We need a low driverless vehicle for machining customers, about 200 a year. It lifts and turns its load, and a stand on its lift plate carries one part tray at station height. Some will leave without the stand and lift racks instead. Racks have a code label under their middle, and the floors have code stickers. The lift plate takes 300 kg, stand and tray included; the tray weighs up to 30 kg. Build cost should stay under 9,000 euros, with at most 15,000 euros of tooling in all.

A tray has two 10 mm holes, 180 mm apart. In the station its underside lies 860 mm above the floor. With the lift down, everything must pass 15 mm below that; lifted, the tray must clear its supports by 20 mm, within 3 seconds. The vehicle may stop 12 mm off in either direction. Station jaws then close on whatever carries the tray, to 450 mm across (about 60 mm below the tray) and 520 mm along (just below it). They push with 200 N at most and stay shut while the tray rises or sinks. The tray should end within 3 mm of true.

Aisles and racks allow 600 mm width, 850 mm length and 330 mm height without the stand, plate down and straight. Keep it under 150 kg for our tail lifts. Speed at least 1.4 m/s, and a quarter turn of the load in 2 seconds. Floors are dry and level, with 8 mm waves and 4 mm steps. It works among people, so ISO 3691-4 applies. It should last an 8-hour shift, driving a quarter of the time. Our chargers have two spring contacts 48 mm apart, 112 mm above the floor, standing 40 mm out, and give 54 V at 15 A.

## Design

**What the wheels must hold**

I start with weight. I budget 116 kg empty, but work with about 130 kg in case the stand comes out heavier; with 300 kg on the plate instead of the bare stand, that makes about 400 kg laden. Two driven wheels in the middle and four castors in the corners let the vehicle turn on the spot. The question is how to keep the driven wheels pressed down.

Springs give the same force at any load. Laden, I want about a third of the weight on the driven wheels, 1.25 kN. Springs set for that would carry nearly all of the empty vehicle's 1.3 kN and leave the castors idle. So each drive wheel shares a rocker with a front castor, pivoted 120 mm ahead of the axle. Going forward, the wheels' share is 262/382 × 106/226 = 32%, whatever the load. An emergency stop at 1.5 m/s² then asks a friction of about 1.5/(9.81 × 0.32) = 0.48, which polyurethane gives on dry concrete.

The pins also decide when the body pitches forward. At 1.5 m/s² the common centre of gravity may lie 9.81 × 120/1.5 = 785 mm above them, or 860 mm above the floor. Dense goods on the plate keep it well below that. Tall racks may not, and a skidding stop brakes harder. The limit must be worked out for that stop and go on the rating plate, and racks that exceed it must be loaded lower. Pins 20 mm further forward would raise it by only a sixth, and the emergency stop would then ask a friction of 1.5/(9.81 × 262/402 × 86/226) = 0.62, more than the 0.6 I count on.

An 8 mm wave under a drive wheel turns the rocker about 2.6° against the chassis. Rubber buffers end its travel at 3.4°.

Each wheel has a 400 W, 48 V servo with brake and a 15:1 reducer: 1.27 × 15 × 0.92 = 17.5 N·m, or 233 N at the 150 mm wheel. Rolling resistance of 2% takes 78 N laden, which leaves 390 N from the pair, enough for nearly 1 m/s². An in-line reducer would put the 125 mm motor across the centre line, since the rocker's inner face is only 166 mm from it. A right-angle reducer lays the motors along the body.

The wheel hangs 31.5 mm outside the outer of two 6205 bearings that sit 15 mm apart. At 628 N a wheel, the outer one carries 628 × 46.5/15 = 1.95 kN. For the weight alone and a rating of 14 kN, that is about 370 million turns, over 30,000 hours at full speed.

**Lifting round a camera**

With tray pins 12 mm high, the stations ask for 15 + 12 + 20 = 47 mm of stroke; I take 60. Load, platform and turntable come to about 325 kg, or 3.2 kN. A scissor with 400 mm arms folded to 60 mm would need 6.6 times that, 21 kN, to start. Four screws would lift evenly, but they need four nuts, their bearings and a belt between brake and load, and the cost target speaks against them.

I use one 25 × 5 ball screw. It can't stand in the centre, because the cameras for floor and rack codes look through there. It stands 67 mm off, which loads the guides with 212 N·m. Four 25 mm ground posts take it in plain bushes 95 mm apart: 560 N a bush, or 1.1 MPa. A skidding stop raises that to about 2.9 MPa. The screw pushes through a polyurethane cushion, so it doesn't fight the posts.

The nut turns and the screw doesn't. A braked 200 W servo drives it through an 8:1 reducer and steel gears of 40 and 50 teeth. That gives 5.3 kN after guide friction, at 25 mm/s.

The fixed plate that holds bushes and nut, the bridge, stands on yokes round the rocker pins, so up to half of the load goes straight into the pins. The rest passes down aluminium pillars into the floor, which shares it between the yokes and the rear castors.

**Turning the load**

A sealed four-point slewing ring, 250 mm outside, rides on the lift platform, with a 140-tooth ring gear on it. A second 200 W servo with a 20:1 reducer drives it through a 20-tooth pinion: 80 N·m and 128°/s. Goods of 240 kg spread over 500 × 700 mm have 15 kg·m²; a quarter turn in 2 s needs 23 N·m and peaks at 90°/s. Nothing electric turns, so there is no slip ring.

The stack ends at 300 mm over the plate's rubber mat. The plate is 512 × 710 mm with 198 mm corners, so it sweeps a circle of 731 mm, inside the vehicle's length.

**A tray that gives way**

A 90 mm square steel column, welded between flanges, brings the tray face to 828 mm. Rubber mounts would let the tray give, but they would also tilt it. I use three aluminium plates on two crossed pairs of size 20 rails, with 15 mm of travel each way. Captive springs hold each stage centred with 52 N. In a stop the 30 kg tray pushes with 45 N; two shock absorbers also resist, each with a 15 N return spring, and that leaves 37 N, enough for 24 kg of plates and fittings. At 12 mm the jaws push against 52 + 2.2 × 12 + 2 × 15 = 108 N plus friction.

Ball rollers on the middle plate meet the side jaws, and rollers on the top plate meet the end jaws, so both can stay shut while the lift moves. One tray pin is round and the other diamond-shaped, which takes up the scatter of the holes' distance.

**Making 200 a year**

The tooling limit rules out moulded covers. Covers, decks and the body's brackets are laser-cut sheet, rolled or bent where needed; the chassis is laser-cut steel, welded, then drilled and tapped in a jig so that the yokes stand true. Rockers, bridge and platform are 6061 aluminium, with their bearing, pivot and guide bores cut in one set-up. Shafts and sockets are turned and gears hobbed. The tyre's mould is the one shaping tool I pay for.

The mass limit settles the plates. In steel, the lift plate and the stand's adapter plate alone would add about 23 kg and take the vehicle to 155 kg.

**Power, safety and wiring**

A 48 V, 20 Ah lithium iron phosphate pack sits at the rear beside the charge contacts, which stay dead until the controller closes a contactor. A safety scanner looks out of the gap under the lift plate. About 260 mm up, it misses the 200 mm cylinder that stands for a lying person in ISO 3691-4. It must scan well below 200 mm, through a slot in the front cover, which takes room from the electronics. From full speed the vehicle stops in 1.57²/(2 × 1.5) = 0.82 m of its 1.5 m field; whether the rest covers response time and scanner tolerance has to be worked out. Both ends have contact bumpers and stop buttons. A separate safety controller reads its own wheel encoders. Nothing scans behind, so reversing is held to 0.15 m/s. That stop takes 0.15²/(2 × 1.5) = 7.5 mm, but the bumper stands out only 9 mm, which leaves 10 ms to respond. It must be deeper, or reversing slower.

Power and control looms run along the right side, sensor and battery signals along the left. The turntable motor's cables hang in a loop for the stroke and are tied before their plugs.

**Putting it together**

The drives and the whole lift are built on the bench. The lift runs through its stroke there, and each post's socket is tightened where the post runs free. It is then lowered, with its pillars, onto the yokes and the floor. Electronics, battery, covers and tower follow. The battery comes out rearward with the tower on, once rear cover, deck, rim, bulkhead and strap are off.

**Check against the brief**

- Size: met. 540 × 760 × 300 mm over pads, bumpers and mat, of 600 × 850 × 330. Turned crosswise, the plate is 710 mm wide, so it may only turn in the open.
- Mass: met, but over my own budget. I allowed 116 kg with a 23 kg tower; the tower comes to 33 kg, the base to an estimated 99 kg and the vehicle to 132 kg of 150. The larger battery and castors have the 18 kg left.
- 300 kg lift: met, 3.2 kN needed against 5.3.
- Racks: missed for tall ones. How high their centre of gravity may lie in a skidding stop has still to be worked out, and the buyer must be asked where it lies.
- Station heights: met. The pins' tips pass 20 mm below the tray; lifted, it clears by 28 mm. The stroke takes 2.4 s, which leaves 0.6 s for ramps.
- Jaws: met on travel (15 mm) and position, with 2 mm of play a side across and 0.5 mm along. The push is to be tested, as absorber damping adds to it. The floats don't rotate, so the turntable must correct any angle.
- Tray holes: met on size, 10 g6 pins 180 mm apart, but their 6 mm tips catch only 2 mm off. Set down against one side jaw and fetched against the other, a tray is 4 mm off. The ball rollers must stand over 1 mm further out.
- Speed and quarter turn: met, 1.57 m/s for 1.4 and 128°/s for 90.
- Waves: met, 2.6° of 3.4°. On a twisted floor one rear castor can go light, though both rocker pins stay loaded.
- Steps: missed from standstill. Two laden front castors need about 780 N to climb 4 mm, and the tyres grip with about 750 N at a friction of 0.6. The front castors must become larger. Until then the controller has to take steps rolling, which is to be tested; after a stop at one, it has to back off and take a run.
- 8 hours: missed at full draw. 960 Wh gives 120 W on average; the 24 V loads can take 80 W and laden driving about 40 W, which leaves nothing for lifting, turning and losses. A larger pack must go in, sized by a measured shift; it adds weight and needs room.
- Charger: met on reach. The contacts lie 19 mm inside the bumper's face, and the springs stand 40 mm out. Docked 12 mm off sideways, these meet the edges of the 24 mm contacts, which must be wider.
- Code labels: met without the stand. With it, the stand's plates block the upward camera.
- ISO 3691-4: missed with the scanner so high and reversing too fast for the bumper; the rest is to be assessed and tested.
- Cost: not costed. One screw, sheet covers and bought castors serve it. Quotes must show whether the build stays under 9,000 euros, and mould and jigs within 15,000.

One more limit: empty, the plate's front end takes an estimated 75 kg with the stand on, or 60 kg without it, before the rockers settle on their buffers.

The model that follows doesn't have these changes yet. It can't be released until the scanner sits lower, castors, ball rollers, charge contacts and reversing are put right, the racks' stability is settled and the larger battery fits.

design.py (build123d, millimetres) builds the pieces and their assembly, and ends with product, the parts list, where each made piece names the folder of its shop programs. Its other words: bodies: what moves as one, the first standing still; joins: how the copies of a body hold; joints: a tree, each at 0 in the pose drawn; stops: copies that meet at the end of a range; couples: gears, screws, belts and cables; followers: pushed along until they touch; rolls: how it runs on the floor; springs: their two ends; cables: drawn only; order: each copy with the way it comes from, and how far; show: about six seconds of the product at work; along: threaded on before the wire is fixed; carries: the load of its use; yearly: how many are made in a year; spec: the ratings, loads, sizes and flows of such a product; drives: what moves each axis; tools: tool points with their payload; harnesses: wires and cables with their ends, holds and runs, cut to length. Part 1 of 5:

FILE: design.py
"""Lifting AGV, 300 kg class, with a turntable, a column and a floating tray fixture. The front is -y."""
import math

from build123d import *


# ---------------------------------------------------------------- sizes
# Body outline. A place on it is a "run": the distance along the outer face from the middle of an end.
HALF_WIDTH, HALF_LENGTH = 265, 371
END_FLAT, CORNER_R, CORNER_TURN, BLEND_R = 68, 170, 72, 80
TAPER = (HALF_WIDTH - END_FLAT - BLEND_R - (CORNER_R - BLEND_R) * math.sin(math.radians(CORNER_TURN))) / math.cos(math.radians(CORNER_TURN))
SIDE_FLAT = HALF_LENGTH - CORNER_R + (CORNER_R - BLEND_R) * math.cos(math.radians(CORNER_TURN)) - TAPER * math.sin(math.radians(CORNER_TURN))
QUARTER = [(END_FLAT, None), (CORNER_R * math.radians(CORNER_TURN), CORNER_R), (TAPER, None), (BLEND_R * math.radians(90 - CORNER_TURN), BLEND_R), (SIDE_FLAT, None)]
SIDE_RUN = sum(length for length, _ in QUARTER)

# Covers. Their cut edges are brushed round to 0.3 before they are welded and coated.
COVER_T, COVER_LOW, COVER_ARCH, COVER_TOP, LEDGE_W = 1.5, 68, 85, 252, 20
LEDGE_Z = COVER_TOP - COVER_T
SEAM_RUN, SEAM_GAP = 374, 1.5
SIDE_L = 2 * (SIDE_RUN - SEAM_RUN - SEAM_GAP)  # the rear seams mirror the front ones
NOTCH_RUN, NOTCH_W, NOTCH_H = 206, 32, 30
SIDE_PAD_Y, SIDE_PAD_L, SIDE_PAD_H, SIDE_PAD_T = 105, 26, 12, 5
LIGHT_RUN, LIGHT_W, LIGHT_Z, LIGHT_H = 249, 102, 198, 12
HATCH_RUN, HATCH_W, HATCH_Z, HATCH_H, HATCH_GAP = 112, 66, 104, 128, 0.5
STOP_RUN, STOP_Z, STOP_W, STOP_H, STOP_DEPTH = -107, 211, 62, 58, 14
REAR_STOP_RUN, INLET_RUN, INLET_Z, INLET_L = 215, 302, 160, 24
BUTTON_RUNS, BUTTON_INSET, BUTTON_L = {"reset": HATCH_RUN - 14, "release": HATCH_RUN + 14}, 9, 16
AERIAL_AT, REAR_AERIAL_Z, AERIAL_STUD = (-175, -165), 220, 9
GRILLE_RUN, GRILLE_Z = 353, 203
CAMERA_X, CAMERA_Z, CAMERA_W, CAMERA_H, CAMERA_D = -17.5, 108, 80, 21, 25  # its reference imager lies on the centre line
SCANNER_Y, SCANNER_NOTCH = -326, 62
SCANNER_Z, SCANNER_W, SCANNER_H, SCANNER_BODY_H, SCANNER_HEAD, SCANNER_BRACKET_T = 188, 80, 95, 52, 72, 3
FOOT_RUNS, SIDE_FOOT_Y, FOOT_HOLE = (-310, -166, 166, 310), 88, 26
TAB_RUNS, SIDE_TAB_Y, TAB_HOLE, TAB_T, COVER_LUG_T = (-350, 350, -170, 170), 45, 31, 4, 12
BUMPER_RUN, BUMPER_Z, BUMPER_H, BUMPER_OUT = 322, 70, 14, 9

# Chassis
FLOOR_Z, FLOOR_T, FLOOR_INSET, RIM_Z, RIM_INSET, RIM_T, RIM_RUN = 25, 8, 24, 65, 5, 3, 350
FLOOR_TOP = FLOOR_Z + FLOOR_T
RIB_X, RIB_T, RIB_H, RIB_ENDS = 46, 4, 25, (-240, 195)
WELL_X, WELL_Y, WELL_R, WELL_T, WELL_ENDS = 107, 182, 20, 3, (226, 338)
CASTER_AT, CASTER_H, CASTER_W, CASTER_HOLES, CASTER_D, CASTER_TRAIL, CASTER_T, ROOF_T = (167, 244), 87, 66, 50, 65, 18, 5, 8
ROOF_TOP = CASTER_H + ROOF_T
ROOF_HOLES, FRAME_HOLES, STRAP_HOLE = [(158, 212), (158, 300)], [(118, 212), (150, 300)], (120, 266)
BULKHEAD_Y, BULKHEAD_T, BULKHEAD_TOP, BULKHEAD_W, BULKHEAD_HOLES = WELL_ENDS[1], 5, 135, 262, (244, 30)
WELL_MID, RIM_SCREW_RUNS = (FLOOR_TOP + CASTER_H) / 2, (-335, -130, 130, 335)
BUMPER_LEAD = (54, 77)
EARTH_STRAP_W, EARTH_STRAP_T, EARTH_STRAP_BEND, EARTH_STRAP_REACH, EARTH_STRAP_TAIL = 20, 2, 14, 45, 28

# Wheel drives. Their own frame: z outward along the axle from the carrier's inner face, x rearward.
# Each carrier is a rocker that shares its pivot's load between a drive wheel and a front castor; the rear castors stand on the chassis.
# The drive wheels so bear nearly a third of the weight at any payload. They grip in the protective stop, and skid before the body can pitch
WHEEL_D, WHEEL_W, CORE_D, TRACK = 150, 40, 135, 460
TYRE_KEYS, TYRE_KEY_W, TYRE_KEY_D = (7, 27), 6, 131
CARRIER_X, CARRIER_T, NOSE_Y, NOSE_H, TAIL_Y, TAIL_H = 166, 40, -175, 56, 101, 38
CARRIER_MID = CARRIER_X + CARRIER_T / 2
WHEEL_START = TRACK / 2 - WHEEL_W / 2 - CARRIER_X
PIVOT_Y, PIVOT_D, PIVOT_BUSH_D, BUSH_FLANGE, ROCK = -120, 16, 20, 2, 3.4
YOKE_W, YOKE_T, YOKE_FEET, YOKE_WINDOW = 76, 24, 60, (7, 112)
PIVOT_L, PIVOT_HEAD, PIVOT_FLAT, KEEPER_AT = YOKE_W + 0.4, 22, 8.5, 13
BUFFER_Y, BUFFER_D, BUFFER_H = 88, 25, 10
BUFFER_POST_Z = WHEEL_D - FLOOR_TOP  # as far above the axle as the floor lies below it
CASTER_ARM_T, CASTER_ARM_SCREWS = 15, (NOSE_Y + 10, PIVOT_Y + 25)
CASTER_BOSS = (WHEEL_D + NOSE_H) / 2 - CASTER_H
BEARING_START, RETAINER_T, HUB_FACE, WEB_T, WHEEL_PCD = 10, 3, 62, 8, 44
SERVO_SQUARE, SERVO_PCD, SQUARE_PILOT, ROUND_PCD, PILOT_D = 60, 70, 50, 52, 40  # size 60 reducers, square and round flange
SHAFT_D, KEY_W, KEY_TO = 14, 5, 9.3  # DIN 6885 key
BEVEL_AT, SERVO_AT, WHEEL_SERVO_L, WHEEL_RATIO = -70, 52, 125, 15
SMALL_SERVO_L, POWER_OUTLET, ENCODER_OUTLET, OUTLET_R, END_OUTLET = 100, 30, 12, 34, 3
AXLE_BORE_END, END_HOLE, EDGE_HOLE = 38, 20, 11  # tapped depths in posts and in plate edges
PLAY, SPOT_FACE = 0.05, 0.5  # play on the diameter; depth of machined seats

# Machined plates and mounts
EDGE_BREAK = 0.5
DOWEL_SLOT_L, DOWEL_SLOT_W, DOWEL_SLOT_DEPTH = 8, 6.03, 8  # 6 E9 wide, for an ISO 2338 pin
DOWEL_SLIP_D = 4.03  # reamed to slip over the ISO 2338 pins that are pressed into the fixture's plates

# Lift. The screw stands beside the cameras' axis, so the guides bear 212 N m at the rated load, and 550 N m in a skidding stop.
# Their bushes are 95 apart: 560 and 1450 N each, or 1.1 and 2.9 MPa.
STROKE, OVERRUN, LEAD = 60, 1, 5
BRIDGE_Z, BRIDGE_T, BRIDGE_W, BRIDGE_L = 170, 12, 508, 252
BRIDGE_TOP = BRIDGE_Z + BRIDGE_T
PILLARS = [(-78, 50), (31, 115), (-CARRIER_MID, 115), (CARRIER_MID, 115)]
GUIDE_X, GUIDE_Y, GUIDE_D, GUIDE_LOW, GUIDE_PCD, END_WASHER_D, END_WASHER_T = 148, 62, 25, 54, 50, 33, 5
GUIDE_BUSH_D, GUIDE_BUSH_L, BUSH_SUNK, SLEEVE_D, SLEEVE_FLANGE = 28, 20, 0.5, 40, 60  # ISO 3547 bushes in an H7 bore
POST_SEAT, POST_SOCKET_H, POST_FLANGE_D, POST_FLANGE_T, POST_PCD, SOCKET_HOLE = 28, 33, 58, 6, 45, 34
GROUND_POST_D = GUIDE_D - 0.03  # f7
SCREW_AT, NUT_PCD, HOUSING_PCD = (-12, 66), 51, 101
JOURNAL_D, JOURNAL_FLATS, CUSHION_D, CUSHION_T, THRUST_WASHER_T, KEY_PLATE_T, KEY_PLATE_HOLES = 16, 12, 38, 5, 3, 5, 34
THRUST_Z, THRUST_W, CAP_T, SLEEVE_TOP, NUT_WEB = 156, 16, 5, 206, 6
HOUSING_TOP = THRUST_Z + 2 * THRUST_W
MODULE, BACKLASH, NUT_TEETH, MOTOR_TEETH, LIFT_FACE_W, GEAR_HUB_D, GEAR_HUB_H = 2, 0.1, 50, 40, 12, 30, 10
LIFT_MOTOR_AT = (SCREW_AT[0] + MODULE * (NUT_TEETH + MOTOR_TEETH) / 2, SCREW_AT[1])
MOUNT_H, MOUNT_ROOM, MOUNT_HOLES, LIFT_REDUCER_L, LIFT_RATIO = 23, 15, (44, 88), 57, 8
PLATFORM_Z, PLATFORM_T, PLATFORM_D = 232, 12, 384
PLATFORM_TOP = PLATFORM_Z + PLATFORM_T
SLEEVE_LOW, SLEEVE_HIGH = GUIDE_LOW + STROKE + OVERRUN, PLATFORM_Z - OVERRUN
SCREW_STUD = (PLATFORM_T + KEY_PLATE_T, 32)
GUARD_Z, GUARD_H, GUARD_T, GUARD_SEAM, GUARD_ANGLES = 190, 94, 1, 0.5, range(20, 360, 60)
LIMIT_Y, LIMIT_GAP, CODE_CAMERA_Z = 95, 1, (107, 143)

# Turntable
TURN = 2.5
SLEW_OUT, SLEW_IN, SLEW_H, SLEW_STEP, SLEW_OUT_PCD, SLEW_IN_PCD = 250, 170, 20, 2, 232, 188
GEAR_TEETH, PINION_TEETH, FACE_W, GEAR_WEB = 140, 20, 16, 10
GEAR_Z = PLATFORM_TOP + SLEW_H + SLEW_STEP
PINION_ANGLE, PINION_SEAT, PINION_FLOOR, TURN_REDUCER_L, TURN_RATIO = 120, 4, 31, 72, 20
TURN_MOUNT_H, TURN_MOUNT_ROOM, TURN_MOUNT_HOLES = 14, 6, (22, 84)
TURN_FLANGE_Z = PLATFORM_TOP + TURN_MOUNT_ROOM
HOME_R, HOME_ANGLE, HOME_TARGET_H, HOME_GAP, SENSOR_L, PLATE_PCD = 174, -80, 2.75, 0.7, 60, 250
PLATE_W, PLATE_L, PLATE_R, PLATE_Z, PLATE_T, MAT_T = 512, 710, 198, 288, 10, 2
LABEL_AT, LABEL_RECESS, LABEL_R, LABEL_DEPTH, LABEL_T = (0, 284), (120, 78), 4.5, 2.5, 0.5

# Tower
ADAPTER_Z = PLATE_Z + PLATE_T + MAT_T
ADAPTER_W, CORNER_CLIP, ADAPTER_PCD, ADAPTER_SQUARE, SPARE_PCD = 400, 20, 360, 284, 300
CLAMP_WASHER_T, CUP_WASHER_T = 3, 5
COLUMN_W, COLUMN_WALL, COLUMN_R, COLUMN_H = 90, 3, 10, 416
FLANGE_W, FLANGE_T, FLANGE_HOLES, FLANGE_DOWEL, GUSSET, GUSSET_T = 170, 8, (140, 76), 71, 32, 10
COLUMN_Z = ADAPTER_Z + PLATE_T + FLANGE_T

# Fixture
FLOAT, GUIDE_H, FIXTURE_W, SIGHT_HOLES = 15, 28, 400, (295, 306)
LOWER_Z = COLUMN_Z + COLUMN_H + FLANGE_T
MIDDLE_Z = LOWER_Z + PLATE_T + GUIDE_H
TOP_Z = MIDDLE_Z + PLATE_T + GUIDE_H
RAIL_L, RAIL_PITCH, CARRIAGE_HOLES = 330, 60, 32  # EG20 profile guide
CROSS_RAIL_Y, CROSS_CARRIAGE_X = 115, 80
LENGTH_RAIL_X, LENGTH_CARRIAGE_Y = 118, 113
MIDDLE_W, MIDDLE_EDGE, TOP_EDGE = 424, 150, 145  # the lugs sit on the edges of the notches
LUG_W, LUG_BASE, LUG_HOLES, ABSORBER_OUT, ABSORBER_H, BRACKET_AT = 10, 8, (-19, -10.5, 10.5, 19), 19, 19, 46
ABSORBER_STROKE = FLOAT + 1  # the centring rods end the float's travel, so that no absorber bottoms
BRACKET_BASE, BRACKET_CHAMFER, BRACKET_ROW, BRACKET_SCREWS, BRACKET_DOWELS = 10, 3, 16, (17, 45), (27, 35)
ARM_X, REAR_ARM_X, ARM_W, ARM_REACH, ARM_SCREWS, ARM_DOWEL, ARM_ROWS, ROLLER_W = 81, 86, 20, 50, (10, 43), 26, 10, 8
ROLLER_D, FORK_NOSE_D, ARM_CHAMFER, COLLAR_SUNK = 19, 16, 0.8, 0.2
PIN_X, SEAT_W, SEAT_L, SEAT_T, SEAT_HOLES = 90, 30, 62, 5, (14, 46)
TRAY_PIN_D, TRAY_SHANK_D, DIAMOND, ROLLER_BORE = 9.99, 15.04, [(4.5, 0), (0, 8), (-4.5, 0), (0, -8)], 6.1  # the pins are 10 g6
BALL_X, BALL_Y, CORNER_BALL, CORNER_BALL_TURN, BLOCK_T = 196, 135, (191, 177), 36, 16
BALL_DROP, MIDDLE_BALL_DROP, BLOCK_HOLES, MIDDLE_BLOCK_HOLES = 11, 18, (8, 16), (8, 60)
CENTRING_X, CENTRING_PITCH, CENTRING_HEAD, CENTRING_HOLES, CENTRING_BORE = 40, 72, 4, 34, 8.1
CENTRING_L, CENTRING_THREAD = CENTRING_PITCH - BLOCK_T - CENTRING_HEAD, (CENTRING_PITCH - 3, CENTRING_PITCH + 12)
TARGET_X, TARGET_W, TARGET_H = -144, 80, 118

# Electrics
SHELF_Z, SHELF_T, SHELF_FRONT, SHELF_BACK = 150, 2, -312, -196
SHELF_TOP = SHELF_Z + SHELF_T
BOARD_AT, BOARD_W, BOARD_L, BOARD_T, STANDOFF_H = (105, -254), 154, 108, 1.6, 12
BOARD_HOLES, LIFT_HEADER_AT = [(x, y) for x in (-72, 0, 72) for y in (-49, 49)], (38, 15)
CONTROLLER_AT, CONTROLLER_HOLES = (-102, -256), (128, 50)
SAFETY_AT, SAFETY_HOLES, SAFETY_H = (28, -245), (100, 44), 32
DRIVE_Y, DRIVE_HOLES, LIFT_DRIVE_AT, CABLE_WING, CABLE_STAY = -298, (131, 70), (134, 256, 173), (68, -9), (-48, -76, 73)
CLINCH_HOLE, PAD_T, PAD_SQUEEZE = 5.4, 3, 0.6
BREAKER_X, BREAKER_Y, BREAKER_Z = 106, -322, 128
BATTERY_W, BATTERY_L, BATTERY_H, BATTERY_SEAT, PLINTH_H = 208, 140, 208, (150, 100), 6
CHARGE_Z, CHARGE_T, CHARGE_SCREWS = 112, 13, [(x, y) for x in (-49, 49) for y in (-8, 15)]
CONTACT_X, CONTACT_T, CONTACT_SCREWS, CONTACT_TERMINAL, TERMINAL_T = 24, 5, [(0, -9), (0, 22)], 40, 0.8
CONTACTOR_AT, CONTACTOR_SCREWS = (160, 240), [(-22, 0), (22, 0)]
TIE_H, STOP_L = 5, 38
BUS = ["GND", "STO1", "STO2", "CANH", "CANL", "READY"]
BOARD_PINS = {"J1": ["GND", "+48V"], "J2": ["GND", "WHEELS"], "J3": ["GND", "LIFT"], "J4": ["+24VW", *BUS, "RELEASE"], "J5": ["+24VS", *BUS, "GND"],
              "J6": ["+24V", "GND", "READY", "WARNING", "CANH", "CANL", "ENABLE", "LEFT", "RIGHT", "HORN"],
              "J7": ["TEST1", "FRONT1", "TEST2", "FRONT2", "+24V", "LEFT_LAMP"], "J8": ["FRONT1", "STOP1", "FRONT2", "STOP2", "REAR_EDGE1", "REAR_EDGE2"],
              "J9": ["+24V", "RIGHT_LAMP", "+24V", "SOUNDER", "+24VS", "RESET", "+24VS", "RELEASE"], "J10": ["FRONT_EDGE1", "FRONT_EDGE2"],
              "J11": ["+24VS", "GND", "TEST1", "TEST2", "FRONT_EDGE1", "FRONT_EDGE2", "STO1", "STOP1", "STOP2", "FIELD1",
                      "ENABLE", "READY", "OSSD1", "OSSD2", "RESET", "RELEASE", "STO2", "REAR_EDGE1", "REAR_EDGE2", "FIELD2"],
              "J12": ["+24VS", "GND", "OSSD1", "OSSD2", "FIELD1", "FIELD2", "WARNING"], "J13": ["GND", "JUMP"]}
PLUG_SIZES = {"XT90": (18.6, 7.4, 10), "XT60": (13.7, 6.4, 8), "XT30": (10.2, 5.2, 6), "Mini-Fit 2x3": (13.8, 9.6, 9),
              **{f"Micro-Fit 2x{n}": (3 * n + 0.9, 6.9, 6) for n in (2, 3, 4, 5, 10)},
              "USB-A": (12, 4.5, 12), "USB-C": (8.3, 2.5, 6.5), "RJ45": (11.7, 6.6, 13), "JST PH 2": (4.8, 3.3, 4), "SMA": (5, 5, 4)}  # noses of the standard plugs
CLEAR = {3: 3.4, 4: 4.5, 5: 5.5, 6: 6.6, 8: 9}
COUNTERBORE = {3: (6, 3.5), 4: (8, 4.5), 5: (10, 5.5)}
CUT = Mode.SUBTRACT


# ---------------------------------------------------------------- patterns and places
def polar(radius, angle, about=(0, 0)):
    return about[0] + radius * math.cos(math.radians(angle)), about[1] + radius * math.sin(math.radians(angle))


def ring(pcd, count, start=0, about=(0, 0)):
    return [polar(pcd / 2, start + 360 * k / count, about) for k in range(count)]


def corners(width, length, about=(0, 0)):
    return [(about[0] + i * width / 2, about[1] + j * length / 2) for i in (1, -1) for j in (-1, 1)]


def spots(points, z, frame=Location()):
    return [frame * Pos(x, y, z) for x, y in points]


def plan(frames, points):
    """Where the points of each frame lie, seen from above."""
    return [tuple((frame * Pos(*point)).position)[:2] for frame in frames for point in points]


def on_wall(run, inset=0, z=0):
    """A frame on the body's outline: x along the wall, y inward."""
    at, left = Pos(0, -HALF_LENGTH, z), abs(run)
    hand = math.copysign(1, run)
    for length, radius in QUARTER + QUARTER[::-1]:
        part = min(left, length)
        at *= Pos(0, radius) * Rot(Z=hand * math.degrees(part / radius)) * Pos(0, -radius) if radius else Pos(hand * part, 0)
        left -= part
    return at * Pos(0, inset)


def wall_point(run, inset):
    return tuple(on_wall(run, inset).position)[:2]


REAR, FLIP, TOWER = Rot(Z=180), Rot(X=180), Rot(Z=TURN)
PINION_AT = polar(MODULE * (GEAR_TEETH + PINION_TEETH) / 2, PINION_ANGLE)
HOME_AT = polar(HOME_R, HOME_ANGLE)
INLET = on_wall(INLET_RUN, 0, INLET_Z) * Rot(X=90)
TURN_MOUNT = Pos(*PINION_AT) * Rot(Z=PINION_ANGLE)
PIVOTS, GUIDES = [(side * CARRIER_MID, PIVOT_Y) for side in (1, -1)], corners(2 * GUIDE_X, 2 * GUIDE_Y)
YOKE_SCREWS = [foot for pivot in PIVOTS for foot in ring(YOKE_FEET, 2, 0, pivot)]
BUFFERS = [(x, BUFFER_Y) for x, _ in PIVOTS]
MOUNT_DOWELS, TURN_MOUNT_DOWELS, SLEW_DOWELS = ring(MOUNT_HOLES[1], 2, 90), ring(TURN_MOUNT_HOLES[1], 2, 90), ring(SLEW_OUT_PCD, 2, 67.5)
BRIDGE_DOWELS, PLATFORM_DOWELS = plan([Pos(*LIFT_MOTOR_AT)], MOUNT_DOWELS), plan([TURN_MOUNT], TURN_MOUNT_DOWELS)
PLATE_DOWELS = ring(PLATE_PCD, 2)
GUIDE_FRAMES = [Pos(x, y) * Rot(Z=0 if x > 0 else 180) for x, y in GUIDES]
FLANGE_SCREWS = corners(*FLANGE_HOLES) + corners(*FLANGE_HOLES[::-1])
FLANGE_DOWELS = [(-FLANGE_DOWEL, -FLANGE_DOWEL), (FLANGE_DOWEL, FLANGE_DOWEL)]
END_TABS = [on_wall(run) for run in TAB_RUNS]
SIDE_TABS, SIDE_FEET = ({hand: [on_wall(hand * (SIDE_RUN + end * y)) for end in (-1, 1)] for hand in (1, -1)} for y in (SIDE_TAB_Y, SIDE_FOOT_Y))
DECK_SCREWS = {end: plan(tabs + [pair[0] for pair in SIDE_TABS.values()], [(0, TAB_HOLE)]) for end, tabs in (("front", END_TABS[:2]), ("rear", END_TABS))}
NUT_SCREWS = [polar(NUT_PCD / 2, end + angle) for end in (0, 180) for angle in (-45, 0, 45)]  # DIN 69051 form B
ADAPTER_CIRCLE, ADAPTER_CORNERS = ring(ADAPTER_PCD, 8, 22.5), corners(ADAPTER_SQUARE, ADAPTER_SQUARE)
LIMIT_FRAME, LIMIT_SCREWS = Pos(-GUIDE_X, LIMIT_Y), [(-7, 20), (7, 20)]
LIMIT_HEIGHTS = [GUIDE_LOW - END_WASHER_T / 2 + rise for rise in (0, STROKE)]
CAMERA_SCREWS, SCANNER_SCREWS, SCANNER_HOLES = [(32, -8), (32, 8)], ring(30, 2, 0, (0, SCANNER_Y + 46)), corners(36, 36)
TARGET_FRAME, TARGET_SCREWS = Pos(TARGET_X, 2 - FIXTURE_W / 2), [(-20, 20), (20, 20)]
EARTH_STRAP_AT, JIG_HOLES = (0, 150), corners(400, 320) + corners(140, 400)
FLOOR_SCREWS = corners(*DRIVE_HOLES, (0, DRIVE_Y)) + plan([LIMIT_FRAME], LIMIT_SCREWS) + [EARTH_STRAP_AT]
ROOF_SCREWS = {6: corners(CASTER_HOLES, CASTER_HOLES, CASTER_AT) + ROOF_HOLES, 5: [STRAP_HOLE], 4: plan([Pos(*CONTACTOR_AT)], CONTACTOR_SCREWS)}
COVER_SCREWS = plan([REAR * on_wall(run) for run in FOOT_RUNS[:2]], [(0, FOOT_HOLE)])
BULKHEAD_SCREWS = corners(*BULKHEAD_HOLES, (0, WELL_MID))
RIM_SCREWS = [on_wall(run, RIM_INSET + RIM_T, ROOF_T / 2) * Rot(X=90) for run in RIM_SCREW_RUNS]  # on the roofs' edges, z outward
RAIL_HOLES = [((k - 2.5) * RAIL_PITCH, 0) for k in range(6)]
CROSS_RAILS = [Pos(0, y) for y in (-CROSS_RAIL_Y, CROSS_RAIL_Y)]
LENGTH_RAILS = [Pos(x, 0) * Rot(Z=90) for x in (LENGTH_RAIL_X, -LENGTH_RAIL_X)]
CROSS_CARRIAGES = [Pos(x, y) * Rot(Z=0 if x > 0 else 180) for x, y in corners(2 * CROSS_CARRIAGE_X, 2 * CROSS_RAIL_Y)]
LENGTH_CARRIAGES = [Pos(x, y) * Rot(Z=90 if y > 0 else -90) for x, y in corners(2 * LENGTH_RAIL_X, 2 * LENGTH_CARRIAGE_Y)]
CROSS_LUGS = [Rot(Z=turn) * Pos(0, MIDDLE_EDGE) for turn in (180, 0)]  # y outward
LENGTH_LUGS = [Rot(Z=turn) * Pos(0, TOP_EDGE) for turn in (-90, 90)]
ARMS = [end * Pos(side * x, -FIXTURE_W / 2) for end, x in ((Location(), ARM_X), (REAR, REAR_ARM_X)) for side in (1, -1)]
SEATS = [Pos(-PIN_X, 0), Pos(PIN_X, 0)]
BALL_BLOCKS = [end * at for end in (Location(), REAR) for side in (-1, 1)
               for at in (Pos(BALL_X, side * BALL_Y), Pos(CORNER_BALL[0], side * CORNER_BALL[1]) * Rot(Z=side * CORNER_BALL_TURN))]
MIDDLE_BLOCKS = [end * Pos(BALL_X, 0) for end in (Location(), REAR)]
CROSS_CENTRING, LENGTH_CENTRING = Location(), Pos(CENTRING_X, 0) * Rot(Z=90)  # x along the springs
CENTRING_SCREWS = [(0, -CENTRING_HOLES / 2), (0, CENTRING_HOLES / 2)]

DRIVE_SOCKETS = {"supply": ("XT60", Plane((52, -33, 34), (0, 1, 0), (0, 0, 1))), "control": ("Micro-Fit 2x4", Plane((34, -35, 34), (1, 0, 0), (0, 0, 1))),
                 **{f"{name} {axis}": (kind, Plane((side * x, 45, 12), (1, 0, 0), (0, 1, 0)))
                    for name, kind, x in (("motor", "Mini-Fit 2x3", 11), ("encoder", "Micro-Fit 2x2", 28)) for axis, side in ((1, -1), (2, 1))}}
CONTROLLER_SOCKETS = {"board": ("Micro-Fit 2x5", Plane((59, 2, 22), (0, 1, 0), (1, 0, 0))), "home": ("Micro-Fit 2x2", Plane((59, 22, 10), (0, 1, 0), (1, 0, 0))),
                      "limits": ("Micro-Fit 2x3", Plane((-59, 20, 22), (0, 1, 0), (-1, 0, 0))), "scanner": ("RJ45", Plane((25, 18, 34), (1, 0, 0), (0, 0, 1))),
                      "load": ("USB-A", Plane((42, 34, 14), (1, 0, 0), (0, 1, 0))), "floor": ("USB-A", Plane((20, 34, 14), (1, 0, 0), (0, 1, 0))),
                      "depth": ("USB-A", Plane((-6, -34, 16), (1, 0, 0), (0, -1, 0))), "battery": ("Micro-Fit 2x4", Plane((-59, 0, 22), (0, 1, 0), (-1, 0, 0))),
                      "front aerial": ("SMA", Plane((-26, 34, 22), (1, 0, 0), (0, 1, 0))), "rear aerial": ("SMA", Plane((-46, 34, 22), (1, 0, 0), (0, 1, 0)))}
SAFETY_SOCKETS = {"board": ("Micro-Fit 2x10", Plane((26, -30, 14), (1, 0, 0), (0, -1, 0))),
                  **{side: ("Micro-Fit 2x3", Plane((x, 20, SAFETY_H), (1, 0, 0), (0, 0, 1))) for side, x in (("right", -3), ("left", -35))}}
AERIAL_SOCKETS = {"coax": ("SMA", Plane((0, 0, -AERIAL_STUD), (0, 1, 0), (0, 0, -1)))}
BATTERY_SOCKETS = {"output": ("XT90", Plane((BATTERY_W / 2 - 12, -26, BATTERY_H - 19), (0, 0, 1), (0, -1, 0))),
                   "hand charge": ("XT30", Plane((-BATTERY_W / 2, -32, 115), (0, 0, -1), (-1, 0, 0))),
                   "charge": ("XT60", Plane((-BATTERY_W / 2, 40, 125), (0, 0, -1), (-1, 0, 0))), "data": ("Micro-Fit 2x2", Plane((-BATTERY_W / 2, -52, 140), (0, 1, 0), (-1, 0, 0)))}
BUMPER_SOCKETS = {"contact": ("JST PH 2", Plane((BUMPER_LEAD[0], RIM_INSET + RIM_T + 1 - HALF_LENGTH, BUMPER_LEAD[1] - BUMPER_Z), (1, 0, 0), (0, 1, 0)))}
CAMERA_SOCKETS = {"usb": ("USB-C", Plane((-CAMERA_W / 2, 0, 9), (0, 0, 1), (-1, 0, 0)))}


def bracket_frame(lug, hand):
    """An absorber bracket beside a lug: x leads away from the lug."""
    return lug * Pos(hand * BRACKET_AT, ABSORBER_OUT) * Rot(Z=0 if hand > 0 else 180)


def bracket_holes(lugs, along):
    return [point for lug in lugs for hand in (1, -1) for point in plan([bracket_frame(lug, hand)], [(x, hand * BRACKET_ROW) for x in along])]


def arm_holes(*along):
    return [(side * ARM_ROWS / 2, y) for y in along for side in (-1, 1)]


def centring_ends(frame):
    return [frame * Pos(side * CENTRING_PITCH, 0) for side in (-1, 1)]


# ---------------------------------------------------------------- features, used inside BuildPart
def rod(d, z0, z1, points=((0, 0),), plane=Plane.XY, mode=Mode.ADD):
    with BuildSketch(plane.offset(z0)) as sketch:
        with Locations(*points):
            Circle(d / 2)
    extrude(sketch.sketch, amount=z1 - z0, dir=plane.z_dir, mode=mode)


def holes(d, z0, z1, points=((0, 0),), plane=Plane.XY):
    rod(d, z0, z1, points, plane, CUT)


def pad(width, length, z0, z1, points=((0, 0),), radius=0, plane=Plane.XY, mode=Mode.ADD):
    with BuildSketch(plane.offset(z0)) as sketch:
        with Locations(*points):
            RectangleRounded(width, length, radius) if radius else Rectangle(width, length)
    extrude(sketch.sketch, amount=z1 - z0, dir=plane.z_dir, mode=mode)


def spin(*profile, at=(0, 0), mode=Mode.ADD):
    """Revolves (diameter, z) corners about an upright axis; a third number chamfers that corner."""
    with BuildSketch(Plane.XZ.shift_origin((0, 0, 0)).move(Pos(*at))) as sketch:
        Polygon(*[(corner[0] / 2, corner[1]) for corner in profile], align=None)
        for d, z, size in (corner for corner in profile if len(corner) == 3):
            chamfer(sketch.vertices().sort_by_distance((d / 2, z))[0], size)
    revolve(sketch.sketch, Axis((*at, 0), (0, 0, 1)), mode=mode)


def counterbores(size, top, points):
    holes(CLEAR[size], 0, top, points)
    holes(COUNTERBORE[size][0], top - COUNTERBORE[size][1], top, points)


def countersinks(size, places, depth):
    """For ISO 10642 heads."""
    with Locations(*places):
        CounterSinkHole(CLEAR[size] / 2, 1.12 * size, depth, 90)


def dowel_seats(dowels, thickness, slot_depth=None):
    """A reamed hole locates on the first dowel. A slot, in line with the two, clocks on the second and takes up the scatter of their distance."""
    first, second = dowels
    holes(6, 0, thickness, [first])
    with BuildSketch() as slot:
        with Locations(second):
            SlotOverall(DOWEL_SLOT_L, DOWEL_SLOT_W, rotation=math.degrees(math.atan2(second[1] - first[1], second[0] - first[0])))
    extrude(slot.sketch, amount=slot_depth or thickness, mode=CUT)


def break_edges(plate):
    """Chamfers a plate's outline and cut-outs on both faces."""
    levels = plate.edges().group_by(Axis.Z)
    chamfer(levels[0] + levels[-1], EDGE_BREAK)


def cut_sockets(sockets):
    for kind, plane in sockets.values():
        width, height, depth = PLUG_SIZES[kind]
        pad(width + 0.2, height + 0.2, -depth, 0, plane=plane, mode=CUT)


def keyway(z0, z1):
    pad(KEY_TO, KEY_W, z0, z1, [(KEY_TO / 2, 0)], mode=CUT)


def wall_edges(start, end, inset):
    """Lines and arcs along the outline between two runs."""
    marks = [sum(length for length, _ in (QUARTER + QUARTER[::-1])[:k]) for k in (1, 2, 3, 4, 6, 7, 8, 9)]
    runs = [start, *sorted(m for mark in marks for m in (mark, -mark) if start < m < end), end]
    edges = []
    for a, b in zip(runs, runs[1:]):
        first, middle, last = (Vector(wall_point(run, inset)) for run in (a, (a + b) / 2, b))
        straight = ((first + last) / 2 - middle).length < 1e-6
        edges.append(Edge.make_line(first, last) if straight else Edge.make_three_point_arc(first, middle, last))
    return edges


def band(middle, width, outer, inner, z0, z1, mode=Mode.ADD):
    """A strip that follows the outline about a run, between two insets."""
    start, end = middle - width / 2, middle + width / 2
    ends = [Edge.make_line(wall_point(run, outer), wall_point(run, inner)) for run in (start, end)]
    face = Face(Wire(wall_edges(start, end, outer) + wall_edges(start, end, inner) + ends))
    extrude(Pos(Z=z0) * face, amount=z1 - z0, dir=(0, 0, 1), mode=mode)


def body_plate(inset, thickness):
    half = wall_edges(-SIDE_RUN, SIDE_RUN, inset)
    extrude(Face(Wire(half + [REAR * edge for edge in half])), amount=thickness, dir=(0, 0, 1))


def folded(line, thickness, start, end, plane=Plane.YZ, radius=None):
    """Sheet bent along a centre line that is drawn on a plane; the inside radius is one thickness unless given."""
    with BuildSketch(plane.offset(start)) as sketch:
        with BuildLine() as path:
            FilletPolyline(*line, radius=(radius or thickness) + thickness / 2)
        trace(path.line.edges(), line_width=thickness)
    extrude(sketch.sketch, amount=end - start, dir=plane.z_dir)


def teeth(count, z0, z1):
    """An involute spur gear, 20 degrees, with a tooth on +x."""
    pitch = MODULE * count / 2
    base, root, tip = pitch * math.cos(math.radians(20)), pitch - 1.25 * MODULE, pitch + MODULE
    involute = lambda r: math.tan(math.acos(base / r)) - math.acos(base / r)
    half = lambda r: math.degrees((math.pi * MODULE / 2 - BACKLASH) / (2 * pitch) + involute(pitch) - involute(max(r, base)))
    low, edges = max(base, root), []
    for k in range(count):
        flank = lambda r, side, tooth=k: polar(r, 360 * tooth / count + side * half(r))
        for side in (-1, 1):
            edges.append(Edge.make_three_point_arc(flank(low, side), flank((low + tip) / 2, side), flank(tip, side)))
            if low > root:
                edges.append(Edge.make_line(flank(root, side), flank(low, side)))
        edges += [Edge.make_line(flank(tip, -1), flank(tip, 1)), Edge.make_line(flank(root, 1), flank(root, -1, k + 1))]
    extrude(Pos(Z=z0) * Face(Wire(edges)), amount=z1 - z0, dir=(0, 0, 1))


def quartered(quarter, radius, rear=None):
    """A fixture plate from the corners of its front right quarter, with all corners rounded."""
    right = quarter + [(x, -y) for x, y in (rear or quarter)[::-1]]
    with BuildSketch() as sketch:
        Polygon(*right, *[(-x, y) for x, y in right[::-1]], align=None)
        fillet(sketch.vertices(), radius)
    extrude(sketch.sketch, amount=PLATE_T)


def lug_holes(lugs):
    """M4 in the plate's edge."""
    for lug in lugs:
        holes(4, -EDGE_HOLE, 0, [(x, 0) for x in LUG_HOLES], Plane(lug * Pos(Z=PLATE_T / 2) * Rot(X=-90)))


# ---------------------------------------------------------------- chassis
def make_floor():
    with BuildPart() as floor:
        body_plate(FLOOR_INSET, FLOOR_T)
        pad(300, 300, 0, FLOOR_T, corners(2 * (WELL_X + WELL_T + 152), 2 * (WELL_Y + WELL_T + 152)), WELL_R + 2, mode=CUT)  # caster wells
        pad(210, 148, 0, FLOOR_T, [(-HALF_WIDTH, 0), (HALF_WIDTH, 0)], 8, mode=CUT)  # wheels
        pad(*BATTERY_SEAT, 0, FLOOR_T, [(0, STRAP_HOLE[1])], 15, mode=CUT)  # locates the battery
        holes(70, 0, FLOOR_T)  # floor camera
        holes(8, 0, FLOOR_T, JIG_HOLES)  # for the welding jig, and to drain
        countersinks(8, [at * FLIP for at in spots(YOKE_SCREWS + PILLARS, 0)], FLOOR_T)
        holes(6, 0, FLOOR_T, BUFFERS)
        holes(4, 0, FLOOR_T, FLOOR_SCREWS)
    return floor.part


def make_floor_rib():
    front, rear = RIB_ENDS
    with BuildPart() as rib:
        with BuildSketch():
            Polygon((front, 0), (rear, 0), (rear, 10), (rear - 15, RIB_H), (front + 15, RIB_H), (front, 10), align=None)
        extrude(amount=RIB_T)
    return rib.part


def make_well_wall():
    x, y = WELL_X + WELL_T / 2, WELL_Y + WELL_T / 2
    half = (CASTER_H - FLOOR_TOP) / 2
    with BuildPart() as wall:
        folded([(WELL_ENDS[0], y), (x, y), (x, WELL_ENDS[1])], WELL_T, -half, half, Plane.XY, WELL_R + 4)
    return wall.part


def well_plate():
    body_plate(RIM_INSET + RIM_T, ROOF_T)
    pad(300, 300, 0, ROOF_T, [(WELL_X + 150, WELL_Y + 150)], WELL_R + 4 + WELL_T, mode=Mode.INTERSECT)
    holes(CLEAR[6], 0, ROOF_T, COVER_SCREWS)  # wide for M5, to line up the seams


def make_well_roof():
    with BuildPart() as roof:
        well_plate()
        for size, points in ROOF_SCREWS.items():
            holes(size, 0, ROOF_T, points)
        for at in RIM_SCREWS[:2]:
            holes(4, -EDGE_HOLE, 0, plane=Plane(REAR * at))
    return roof.part


def make_well_frame():
    """Roofs a front well; the rocker's castor rises through its window."""
    with BuildPart() as frame:
        well_plate()
        pad(CASTER_W + 8, CASTER_W + 8, 0, ROOF_T, [CASTER_AT], 10, mode=CUT)
        holes(6, 0, ROOF_T, FRAME_HOLES)
    return frame.part


def make_bulkhead_post():
    """Welded into the corner of a rear well from inside, so that the bulkhead lies flat on it; y is up."""
    wall = WELL_X + WELL_T
    with BuildPart() as post:
        pad(BULKHEAD_W / 2 - wall, CASTER_H - FLOOR_TOP, 0, ROOF_T, [((BULKHEAD_W / 2 + wall) / 2, WELL_MID)])
        holes(6, 0, ROOF_T, BULKHEAD_SCREWS[:2])
    return post.part


def make_bulkhead():
    """Ties the rear wells together, takes the charger's push and walls the contacts off from the battery, for which it is unbolted; y is up."""
    with BuildPart() as wall:
        pad(2 * WELL_X - 2, BULKHEAD_TOP - FLOOR_TOP, 0, BULKHEAD_T, [(0, (BULKHEAD_TOP + FLOOR_TOP) / 2)], 3)
        pad(BULKHEAD_W, CASTER_H - FLOOR_TOP - 2, 0, BULKHEAD_T, [(0, WELL_MID - 1)], 3)
        pad(74, 34, 0, BULKHEAD_T, [(side * 48, FLOOR_TOP + 30) for side in (-1, 1)], 12, mode=CUT)
        holes(5, 0, BULKHEAD_T, plan([Pos(0, CHARGE_Z)], CHARGE_SCREWS))
        holes(CLEAR[6], 0, BULKHEAD_T, BULKHEAD_SCREWS)
    return wall.part


def rim_strip():
    band(0, 2 * RIM_RUN, RIM_INSET, RIM_INSET + RIM_T, RIM_Z, ROOF_TOP)
    pad(12, 12, 0, HALF_LENGTH, [(side * BUMPER_LEAD[0], BUMPER_LEAD[1]) for side in (-1, 1)], 2, Plane.XZ, CUT)  # for the bumper's socket


def make_rim():
    with BuildPart() as rim:
        rim_strip()
    return rim.part


def make_rear_rim():
    """Bears on the edges of the wells' roofs, and comes off with its bumper to let the battery out."""
    with BuildPart() as rim:
        rim_strip()
        for run, at in zip(RIM_SCREW_RUNS, RIM_SCREWS):
            band(run, 16, RIM_INSET, RIM_INSET + RIM_T, ROOF_TOP, ROOF_TOP + 3)
            holes(CLEAR[4] + 0.5, -1, RIM_T, plane=Plane(Pos(Z=CASTER_H) * at))
    return rim.part


def make_caster_plate():
    with BuildPart() as plate:
        pad(CASTER_W, CASTER_W, CASTER_H - CASTER_T, CASTER_H, radius=6)
        rod(52, CASTER_H - 9, CASTER_H - CASTER_T)
        rod(16, CASTER_H - 17, CASTER_H - 9)
        holes(CLEAR[6], CASTER_H - CASTER_T, CASTER_H, corners(CASTER_HOLES, CASTER_HOLES))
    return plate.part


def make_caster_fork():
    axle, top = (CASTER_TRAIL, CASTER_D / 2), CASTER_H - 17
    with BuildPart() as fork:
        rod(52, top - 3, CASTER_H - 9.05)
        with BuildSketch(Plane.YZ.offset(14.5), Plane.YZ.offset(-18)):
            Polygon((-18, top), (axle[0] - 9, axle[1] - 7), (axle[0] + 9, axle[1] - 7), (axle[0] + 9, axle[1] + 7), (18, top), align=None)
        extrude(amount=3.5)
        rod(8, -19.5, 19.5, [axle], Plane.YZ)
        holes(16.1, top - 0.05, CASTER_H)
    return fork.part


def make_caster_wheel():
    with BuildPart() as wheel:
        spin((8.1, -14.4), (16, -14.4), (16, -13), (CASTER_D, -13, 2), (CASTER_D, 13, 2), (16, 13), (16, 14.4), (8.1, 14.4))
    return wheel.part


def make_earth_strap():
    """Longer than the chassis is high, so that its tail drags on the ground, in a hollow and when worn too."""
    top, ground = -EARTH_STRAP_T / 2, EARTH_STRAP_T / 2 - FLOOR_Z
    line = [(-10, top), (EARTH_STRAP_BEND, top), (EARTH_STRAP_REACH, ground), (EARTH_STRAP_REACH + EARTH_STRAP_TAIL, ground)]
    with BuildPart() as strap:
        folded(line, EARTH_STRAP_T, -EARTH_STRAP_W / 2, EARTH_STRAP_W / 2, radius=8)
        holes(CLEAR[4], -EARTH_STRAP_T, 0)
    return strap.part


# ---------------------------------------------------------------- gearmotors
def make_servo(length, end_outlet=0):
    """Stator housing, brake and encoder cap behind the flange at z = 0; the leads leave on +x, a safety encoder's at the end."""
    with BuildPart() as servo:
        pad(SERVO_SQUARE, SERVO_SQUARE, -8, 0, radius=5)
        for across, z0, z1 in ((SERVO_SQUARE, 46 - length, -8), (SERVO_SQUARE - 2, 22 - length, 46 - length), (SERVO_SQUARE - 4, -length, 22 - length)):
            with BuildSketch(Plane.XY.offset(z0)) as section:
                Rectangle(across, across)
                chamfer(section.vertices(), 12)
            extrude(amount=z1 - z0)
        rod(12, 20, OUTLET_R, [(0, -POWER_OUTLET), (0, ENCODER_OUTLET - length)], Plane.YZ)
        if end_outlet:
            rod(12, -length - end_outlet, -length)
        holes(SHAFT_D + 0.1, 12 - length, 0)
        holes(31, 49 - length, -11)
        holes(45, 29 - length, 35 - length)
    return servo.part


def make_rotor(length):
    with BuildPart() as rotor:
        rod(SHAFT_D, 12.1 - length, 30.9)
        rod(30, 50 - length, -11.1)  # magnets
        rod(44, 30 - length, 34 - length)  # brake disc
    return rotor.part


def make_wheel_reducer():
    with BuildPart() as case:
        rod(SQUARE_PILOT - 0.02, 0, 3)
        pad(SERVO_SQUARE + 2, SERVO_SQUARE + 2, -8, 0, radius=5)
        rod(SERVO_SQUARE - 2, BEVEL_AT + 30, -8)  # planetary stage
        pad(SERVO_SQUARE, SERVO_SQUARE, BEVEL_AT - 30, BEVEL_AT + 30, radius=5)  # bevel stage
        rod(50, 8 - SERVO_AT, 0, [(0, BEVEL_AT)], Plane.YZ)
        pad(SERVO_SQUARE, SERVO_SQUARE, -SERVO_AT, 8 - SERVO_AT, [(0, BEVEL_AT)], 5, Plane.YZ)
        holes(17.1, BEVEL_AT, 3)
        holes(43, BEVEL_AT - 8.1, BEVEL_AT + 8.1)
        holes(SHAFT_D + 0.1, -SERVO_AT, 0, [(0, BEVEL_AT)], Plane.YZ)
        holes(5, -8, 0, ring(SERVO_PCD, 4, 45))
    return case.part


def make_inline_reducer(length):
    with BuildPart() as case:
        rod(PILOT_D - 0.02, 0, 3)
        rod(SERVO_SQUARE, 8 - length, 0)
        pad(SERVO_SQUARE + 1, SERVO_SQUARE + 1, -length, 8 - length, radius=5)
        holes(17.1, -length, 3)
        holes(43, 30.9 - length, 39.1 - length)
        holes(5, -11, 0, ring(ROUND_PCD, 4, 45))
    return case.part


def make_output_shaft(z0, z1, end):
    """With its key; the last gear or planet carrier lies between z0 and z1."""
    with BuildPart() as shaft:
        spin((0, z0), (42, z0), (42, z1), (17, z1), (17, PINION_SEAT), (SHAFT_D - 0.01, PINION_SEAT), (SHAFT_D - 0.01, end, 0.5), (0, end))
        pad(KEY_TO - 0.3, KEY_W - 0.02, 9, end - 2, [((KEY_TO - 0.3) / 2, 0)])
        holes(5, end - 12, end)
    return shaft.part


# ---------------------------------------------------------------- wheel drives
def make_carrier():
    """Alike above and below, so that it serves on both sides."""
    with BuildPart() as carrier:
        half = [(TAIL_Y, TAIL_H / 2), (55, TAIL_H / 2), (38, 35), (-40, 35), (-54, NOSE_H / 2), (NOSE_Y, NOSE_H / 2)]
        with BuildSketch() as outline:
            Polygon(*half, *[(x, -y) for x, y in half[::-1]], align=None)
            fillet([v for v in outline.vertices() if NOSE_Y < v.X < TAIL_Y], 10)
        extrude(amount=CARRIER_T)
        holes(44, 0, BEARING_START)
        holes(SQUARE_PILOT, 0, 4)
        spin((0, BEARING_START), (52, BEARING_START), (52, CARRIER_T - 0.5), (53, CARRIER_T), (0, CARRIER_T), mode=CUT)  # two 6205, H7
        holes(CLEAR[5], 0, CARRIER_T, ring(SERVO_PCD, 4, 45))
        holes(PIVOT_BUSH_D, 0, CARRIER_T, [(PIVOT_Y, 0)])
        for start in (-NOSE_H / 2, NOSE_H / 2 - END_HOLE):
            holes(8, start, start + END_HOLE, [(x, CARRIER_T / 2) for x in CASTER_ARM_SCREWS], Plane.XZ)
    return carrier.part


def make_carrier_bush():
    with BuildPart() as bush:
        spin((PIVOT_D, -16, 0.5), (PIVOT_BUSH_D, -16, 0.5), (PIVOT_BUSH_D, 0), (24, 0), (24, BUSH_FLANGE), (PIVOT_D, BUSH_FLANGE, 0.5))
    return bush.part


def make_pivot_yoke():
    """Stands between floor and bridge, and leads the lift's load straight into the rocker's pin."""
    top, (low, high) = BRIDGE_Z - FLOOR_TOP, YOKE_WINDOW
    with BuildPart() as yoke:
        pad(YOKE_W, YOKE_T, 0, top)
        pad(CARRIER_T + 2 * BUSH_FLANGE + 0.2, high - low, -YOKE_T, YOKE_T, [(0, (low + high) / 2)], 6.5, Plane.XZ, CUT)
        holes(PIVOT_D, -YOKE_W / 2, YOKE_W / 2, [(0, WHEEL_D / 2 - FLOOR_TOP)], Plane.YZ)
        holes(5, YOKE_W / 2 - EDGE_HOLE, YOKE_W / 2, [(0, WHEEL_D / 2 - FLOOR_TOP + KEEPER_AT)], Plane.YZ)
        holes(8, 0, END_HOLE, ring(YOKE_FEET, 2))
        holes(8, top - END_HOLE, top)
    return yoke.part

def make_pivot_pin():
    """Longer than the yoke is wide: the end washer seats on the pin and leaves the cheeks free. A screw's head beside the flat keeps it from turning."""
    with BuildPart() as pin:
        spin((0, -PIVOT_L), (PIVOT_D - PLAY, -PIVOT_L, 1), (PIVOT_D - PLAY, 0), (PIVOT_HEAD, 0), (PIVOT_HEAD, 4, 0.5), (0, 4))
        pad(PIVOT_HEAD, 4, 0, 4, [(0, PIVOT_FLAT + 2)], mode=CUT)
        holes(8, -PIVOT_L, END_HOLE - PIVOT_L)
    return pin.part


def make_buffer_post():
    """Hangs from the bridge, and holds a buffer over the rocker's tail."""
    top = BRIDGE_Z - BUFFER_POST_Z
    with BuildPart() as post:
        spin((0, 0), (20, 0, 1), (20, top, 1), (0, top))
        holes(6, 0, END_HOLE)
        holes(8, top - END_HOLE, top)
    return post.part


def caster_arm(hand):
    """From the castor's plate at the origin back onto the carrier's nose, and through the yoke."""
    x, half, top = hand * (CARRIER_MID - CASTER_AT[0]), CASTER_W / 2, CASTER_BOSS + CASTER_ARM_T
    rows = [(x, CASTER_AT[1] + y) for y in CASTER_ARM_SCREWS]
    left, right, neck, end = x - CARRIER_T / 2, x + CARRIER_T / 2, rows[0][1], rows[1][1] + 10
    with BuildSketch(Plane.XY.offset(CASTER_BOSS)) as outline:
        Polygon((-half, -half), (half, -half), (half, half), (right, neck), (right, end), (left, end), (left, neck), (-half, half), align=None)
        fillet([v for v in outline.vertices() if v.Y == neck], 10)
        fillet([v for v in outline.vertices() if v.Y in (-half, end)], 6)
    extrude(outline.sketch, amount=CASTER_ARM_T)
    pad(CASTER_W, CASTER_W, 0, CASTER_BOSS, radius=6)
    holes(6, 0, 16, corners(CASTER_HOLES, CASTER_HOLES))
    holes(CLEAR[8], CASTER_BOSS, top, rows)


def make_right_caster_arm():
    with BuildPart() as arm:
        caster_arm(1)
    return arm.part


def make_left_caster_arm():
    with BuildPart() as arm:
        caster_arm(-1)
    return arm.part


def make_axle():
    start, end = BEARING_START - 5, HUB_FACE + WEB_T
    with BuildPart() as axle:
        spin((SHAFT_D, start, 0.5), (25.01, start, 1), (25.01, BEARING_START - 1.3), (23.9, BEARING_START - 1.3), (23.9, BEARING_START),  # DIN 471 groove
             (25.01, BEARING_START), (25.01, CARRIER_T), (32, CARRIER_T), (32, HUB_FACE - 12), (58, HUB_FACE - 12, 0.5), (58, HUB_FACE),
             (30 - PLAY, HUB_FACE), (30 - PLAY, end, 1), (20, end), (20, AXLE_BORE_END), (SHAFT_D, AXLE_BORE_END))
        keyway(start, AXLE_BORE_END)
        holes(6, HUB_FACE - 12, HUB_FACE, ring(WHEEL_PCD, 6))
    return axle.part


def make_bearing_retainer():
    with BuildPart() as retainer:
        pad(68, 68, 0, RETAINER_T, radius=8)
        holes(44, 0, RETAINER_T)
        holes(CLEAR[5], 0, RETAINER_T, ring(SERVO_PCD, 4, 45))
    return retainer.part


def tyre_keys(mode):
    """Two grooves in the rim lock the bonded tyre sideways."""
    for z in TYRE_KEYS:
        spin((TYRE_KEY_D, z), (CORE_D, z), (CORE_D, z + TYRE_KEY_W), (TYRE_KEY_D, z + TYRE_KEY_W), mode=mode)


def make_wheel_core():
    web, inside = HUB_FACE - WHEEL_START, CORE_D - 12
    with BuildPart() as core:
        spin((30, web, 0.5), (inside, web, 2), (inside, 0), (CORE_D, 0), (CORE_D, WHEEL_W), (inside, WHEEL_W), (inside, web + WEB_T, 2), (30, web + WEB_T))
        tyre_keys(CUT)
        holes(CLEAR[6], web, web + WEB_T, ring(WHEEL_PCD, 6))
        holes(22, web, web + WEB_T, ring(88, 6, 30))
    return core.part


def make_tyre():
    with BuildPart() as tyre:
        spin((CORE_D, 0), (WHEEL_D - 1, 0, 1.5), (WHEEL_D, WHEEL_W / 2 - 2.5), (WHEEL_D, WHEEL_W / 2 + 2.5),  # crowned to the parting line
             (WHEEL_D - 1, WHEEL_W, 1.5), (CORE_D, WHEEL_W))
        tyre_keys(Mode.ADD)
    return tyre.part


# ---------------------------------------------------------------- lift
def make_bridge():
    with BuildPart() as bridge:
        with BuildSketch() as outline:
            RectangleRounded(BRIDGE_W, BRIDGE_L, 20)
            with Locations(*PIVOTS):
                RectangleRounded(YOKE_W, 2 * YOKE_T, 8)  # ears on the yokes
            fillet([v for v in outline.vertices() if v.Y == -BRIDGE_L / 2 and abs(v.X) <= CARRIER_MID + YOKE_W / 2], 8)
            with Locations(LIFT_MOTOR_AT):
                Circle(SERVO_SQUARE / 2 + 1.5, mode=CUT)
            with Locations(PINION_AT):
                RectangleRounded(70, 70, 8, mode=CUT)  # the turntable's motor rises here
            with Locations((0, -68)):
                RectangleRounded(190, 64, 20, mode=CUT)  # hand hole
        extrude(amount=BRIDGE_T)
        holes(90, 0, BRIDGE_T, [SCREW_AT])
        holes(SLEEVE_D, 0, BRIDGE_T, GUIDES)
        holes(SLEEVE_FLANGE + 1, 0, SPOT_FACE, GUIDES)
        holes(22, 0, BRIDGE_T)  # load camera
        holes(CLEAR[8], 0, BRIDGE_T, PILLARS + BUFFERS)
        countersinks(8, spots(PIVOTS, BRIDGE_T), BRIDGE_T)
        holes(CLEAR[5], 0, BRIDGE_T, plan(GUIDE_FRAMES, ring(GUIDE_PCD, 3)))
        holes(6, 0, BRIDGE_T, corners(*MOUNT_HOLES, LIFT_MOTOR_AT) + BRIDGE_DOWELS)
        holes(5, 0, BRIDGE_T, ring(HOUSING_PCD, 6, 0, SCREW_AT) + plan(SIDE_FEET[1] + SIDE_FEET[-1], [(0, FOOT_HOLE)]))
        holes(4, 0, BRIDGE_T, CAMERA_SCREWS)
    return bridge.part


def make_pillar():
    top = BRIDGE_Z - FLOOR_TOP
    with BuildPart() as pillar:
        spin((0, 0), (20, 0, 1), (20, top, 1), (0, top))
        holes(8, 0, END_HOLE)
        holes(8, top - END_HOLE, top)
    return pillar.part


def make_guide_sleeve():
    """A plain bush is pressed into each end; the ends are the lift's hard stops."""
    low, high, flange = SLEEVE_LOW - BRIDGE_Z, SLEEVE_HIGH - BRIDGE_Z, -8
    with BuildPart() as sleeve:
        spin((GUIDE_BUSH_D, low, 0.5), (END_WASHER_D + 1, low), (END_WASHER_D + 1, low + 2), (SLEEVE_D, low + 2, 0.5), (SLEEVE_D, flange), (SLEEVE_FLANGE, flange),
             (SLEEVE_FLANGE, SPOT_FACE), (SLEEVE_D - PLAY, SPOT_FACE), (SLEEVE_D - PLAY, high, 1), (GUIDE_BUSH_D, high, 0.5))
        holes(5, flange, SPOT_FACE, ring(GUIDE_PCD, 3))
    return sleeve.part


def make_guide_bush():
    with BuildPart() as bush:
        spin((GUIDE_D + 0.02, -GUIDE_BUSH_L, 0.3), (GUIDE_BUSH_D, -GUIDE_BUSH_L, 0.5), (GUIDE_BUSH_D, 0, 0.5), (GUIDE_D + 0.02, 0, 0.3))
    return bush.part


def make_guide_post():
    top = PLATFORM_Z + POST_SEAT - GUIDE_LOW
    with BuildPart() as post:
        spin((0, 0), (GROUND_POST_D, 0, 1), (GROUND_POST_D, top, 1), (0, top))
        holes(8, 0, END_HOLE)
        holes(8, top - END_HOLE, top)
    return post.part


def make_post_socket():
    """Floats in the platform until its post has found its bushes; z = 0 is the platform's underside."""
    seat, flange = PLATFORM_T - SPOT_FACE, PLATFORM_T + POST_FLANGE_T
    with BuildPart() as cup:
        spin((GUIDE_D, 0, 0.5), (SOCKET_HOLE - 1, 0, 0.5), (SOCKET_HOLE - 1, seat), (POST_FLANGE_D, seat), (POST_FLANGE_D, flange, 0.5), (SOCKET_HOLE - 1, flange),
             (SOCKET_HOLE - 1, POST_SOCKET_H, 1), (CLEAR[8], POST_SOCKET_H), (CLEAR[8], POST_SEAT), (GUIDE_D, POST_SEAT))
        holes(CLEAR[6], seat, flange, ring(POST_PCD, 4, 45))
    return cup.part


def make_end_washer():
    with BuildPart() as washer:
        rod(END_WASHER_D, 0, END_WASHER_T)
        holes(CLEAR[8], 0, END_WASHER_T)
    return washer.part


def make_nut_housing():
    seat, top = THRUST_Z - BRIDGE_TOP, HOUSING_TOP - BRIDGE_TOP
    with BuildPart() as housing:
        spin((73, seat - 6), (90 - PLAY, seat - 6, 1), (90 - PLAY, 0), (112, 0), (112, top), (80, top, 0.5), (80, seat), (73, seat))  # two 7010, H7
        holes(CLEAR[5], 0, top, ring(HOUSING_PCD, 6))
    return housing.part


def make_bearing_cap():
    with BuildPart() as cap:
        rod(114, 0, CAP_T)
        holes(72, 0, CAP_T)
        holes(CLEAR[5], 0, CAP_T, ring(HOUSING_PCD, 6))
    return cap.part


def make_nut_sleeve():
    """z = 0 is the shoulder on the bearings; the end is M50 x 1.5 for a KM10 nut."""
    top, seat = SLEEVE_TOP - HOUSING_TOP, -2 * THRUST_W
    with BuildPart() as sleeve:
        spin((40, seat - 14), (50, seat - 14, 1), (50, seat - 2), (47.6, seat - 2), (47.6, seat + 2), (50.01, seat + 2), (50.01, 0),
             (58, 0), (58, 2), (64, 2), (64, top, 0.5), (40, top, 0.5))
        holes(6, top - 13, top, NUT_SCREWS)
    return sleeve.part


def make_lock_nut():
    with BuildPart() as nut:
        spin((50, 0), (61, 0), (70, 3), (70, 11), (50, 11))
        with PolarLocations(35, 4):
            Box(5, 6, 22, mode=CUT)
    return nut.part


def make_ball_nut():
    with BuildPart() as nut:
        spin((25.1, -41), (39.97, -41, 0.5), (39.97, 0), (62, 0), (62, 10), (25.1, 10))
        holes(CLEAR[6], 0, 10, NUT_SCREWS)
        pad(62, 10, 0, 10, [(0, -29), (0, 29)], mode=CUT)
    return nut.part
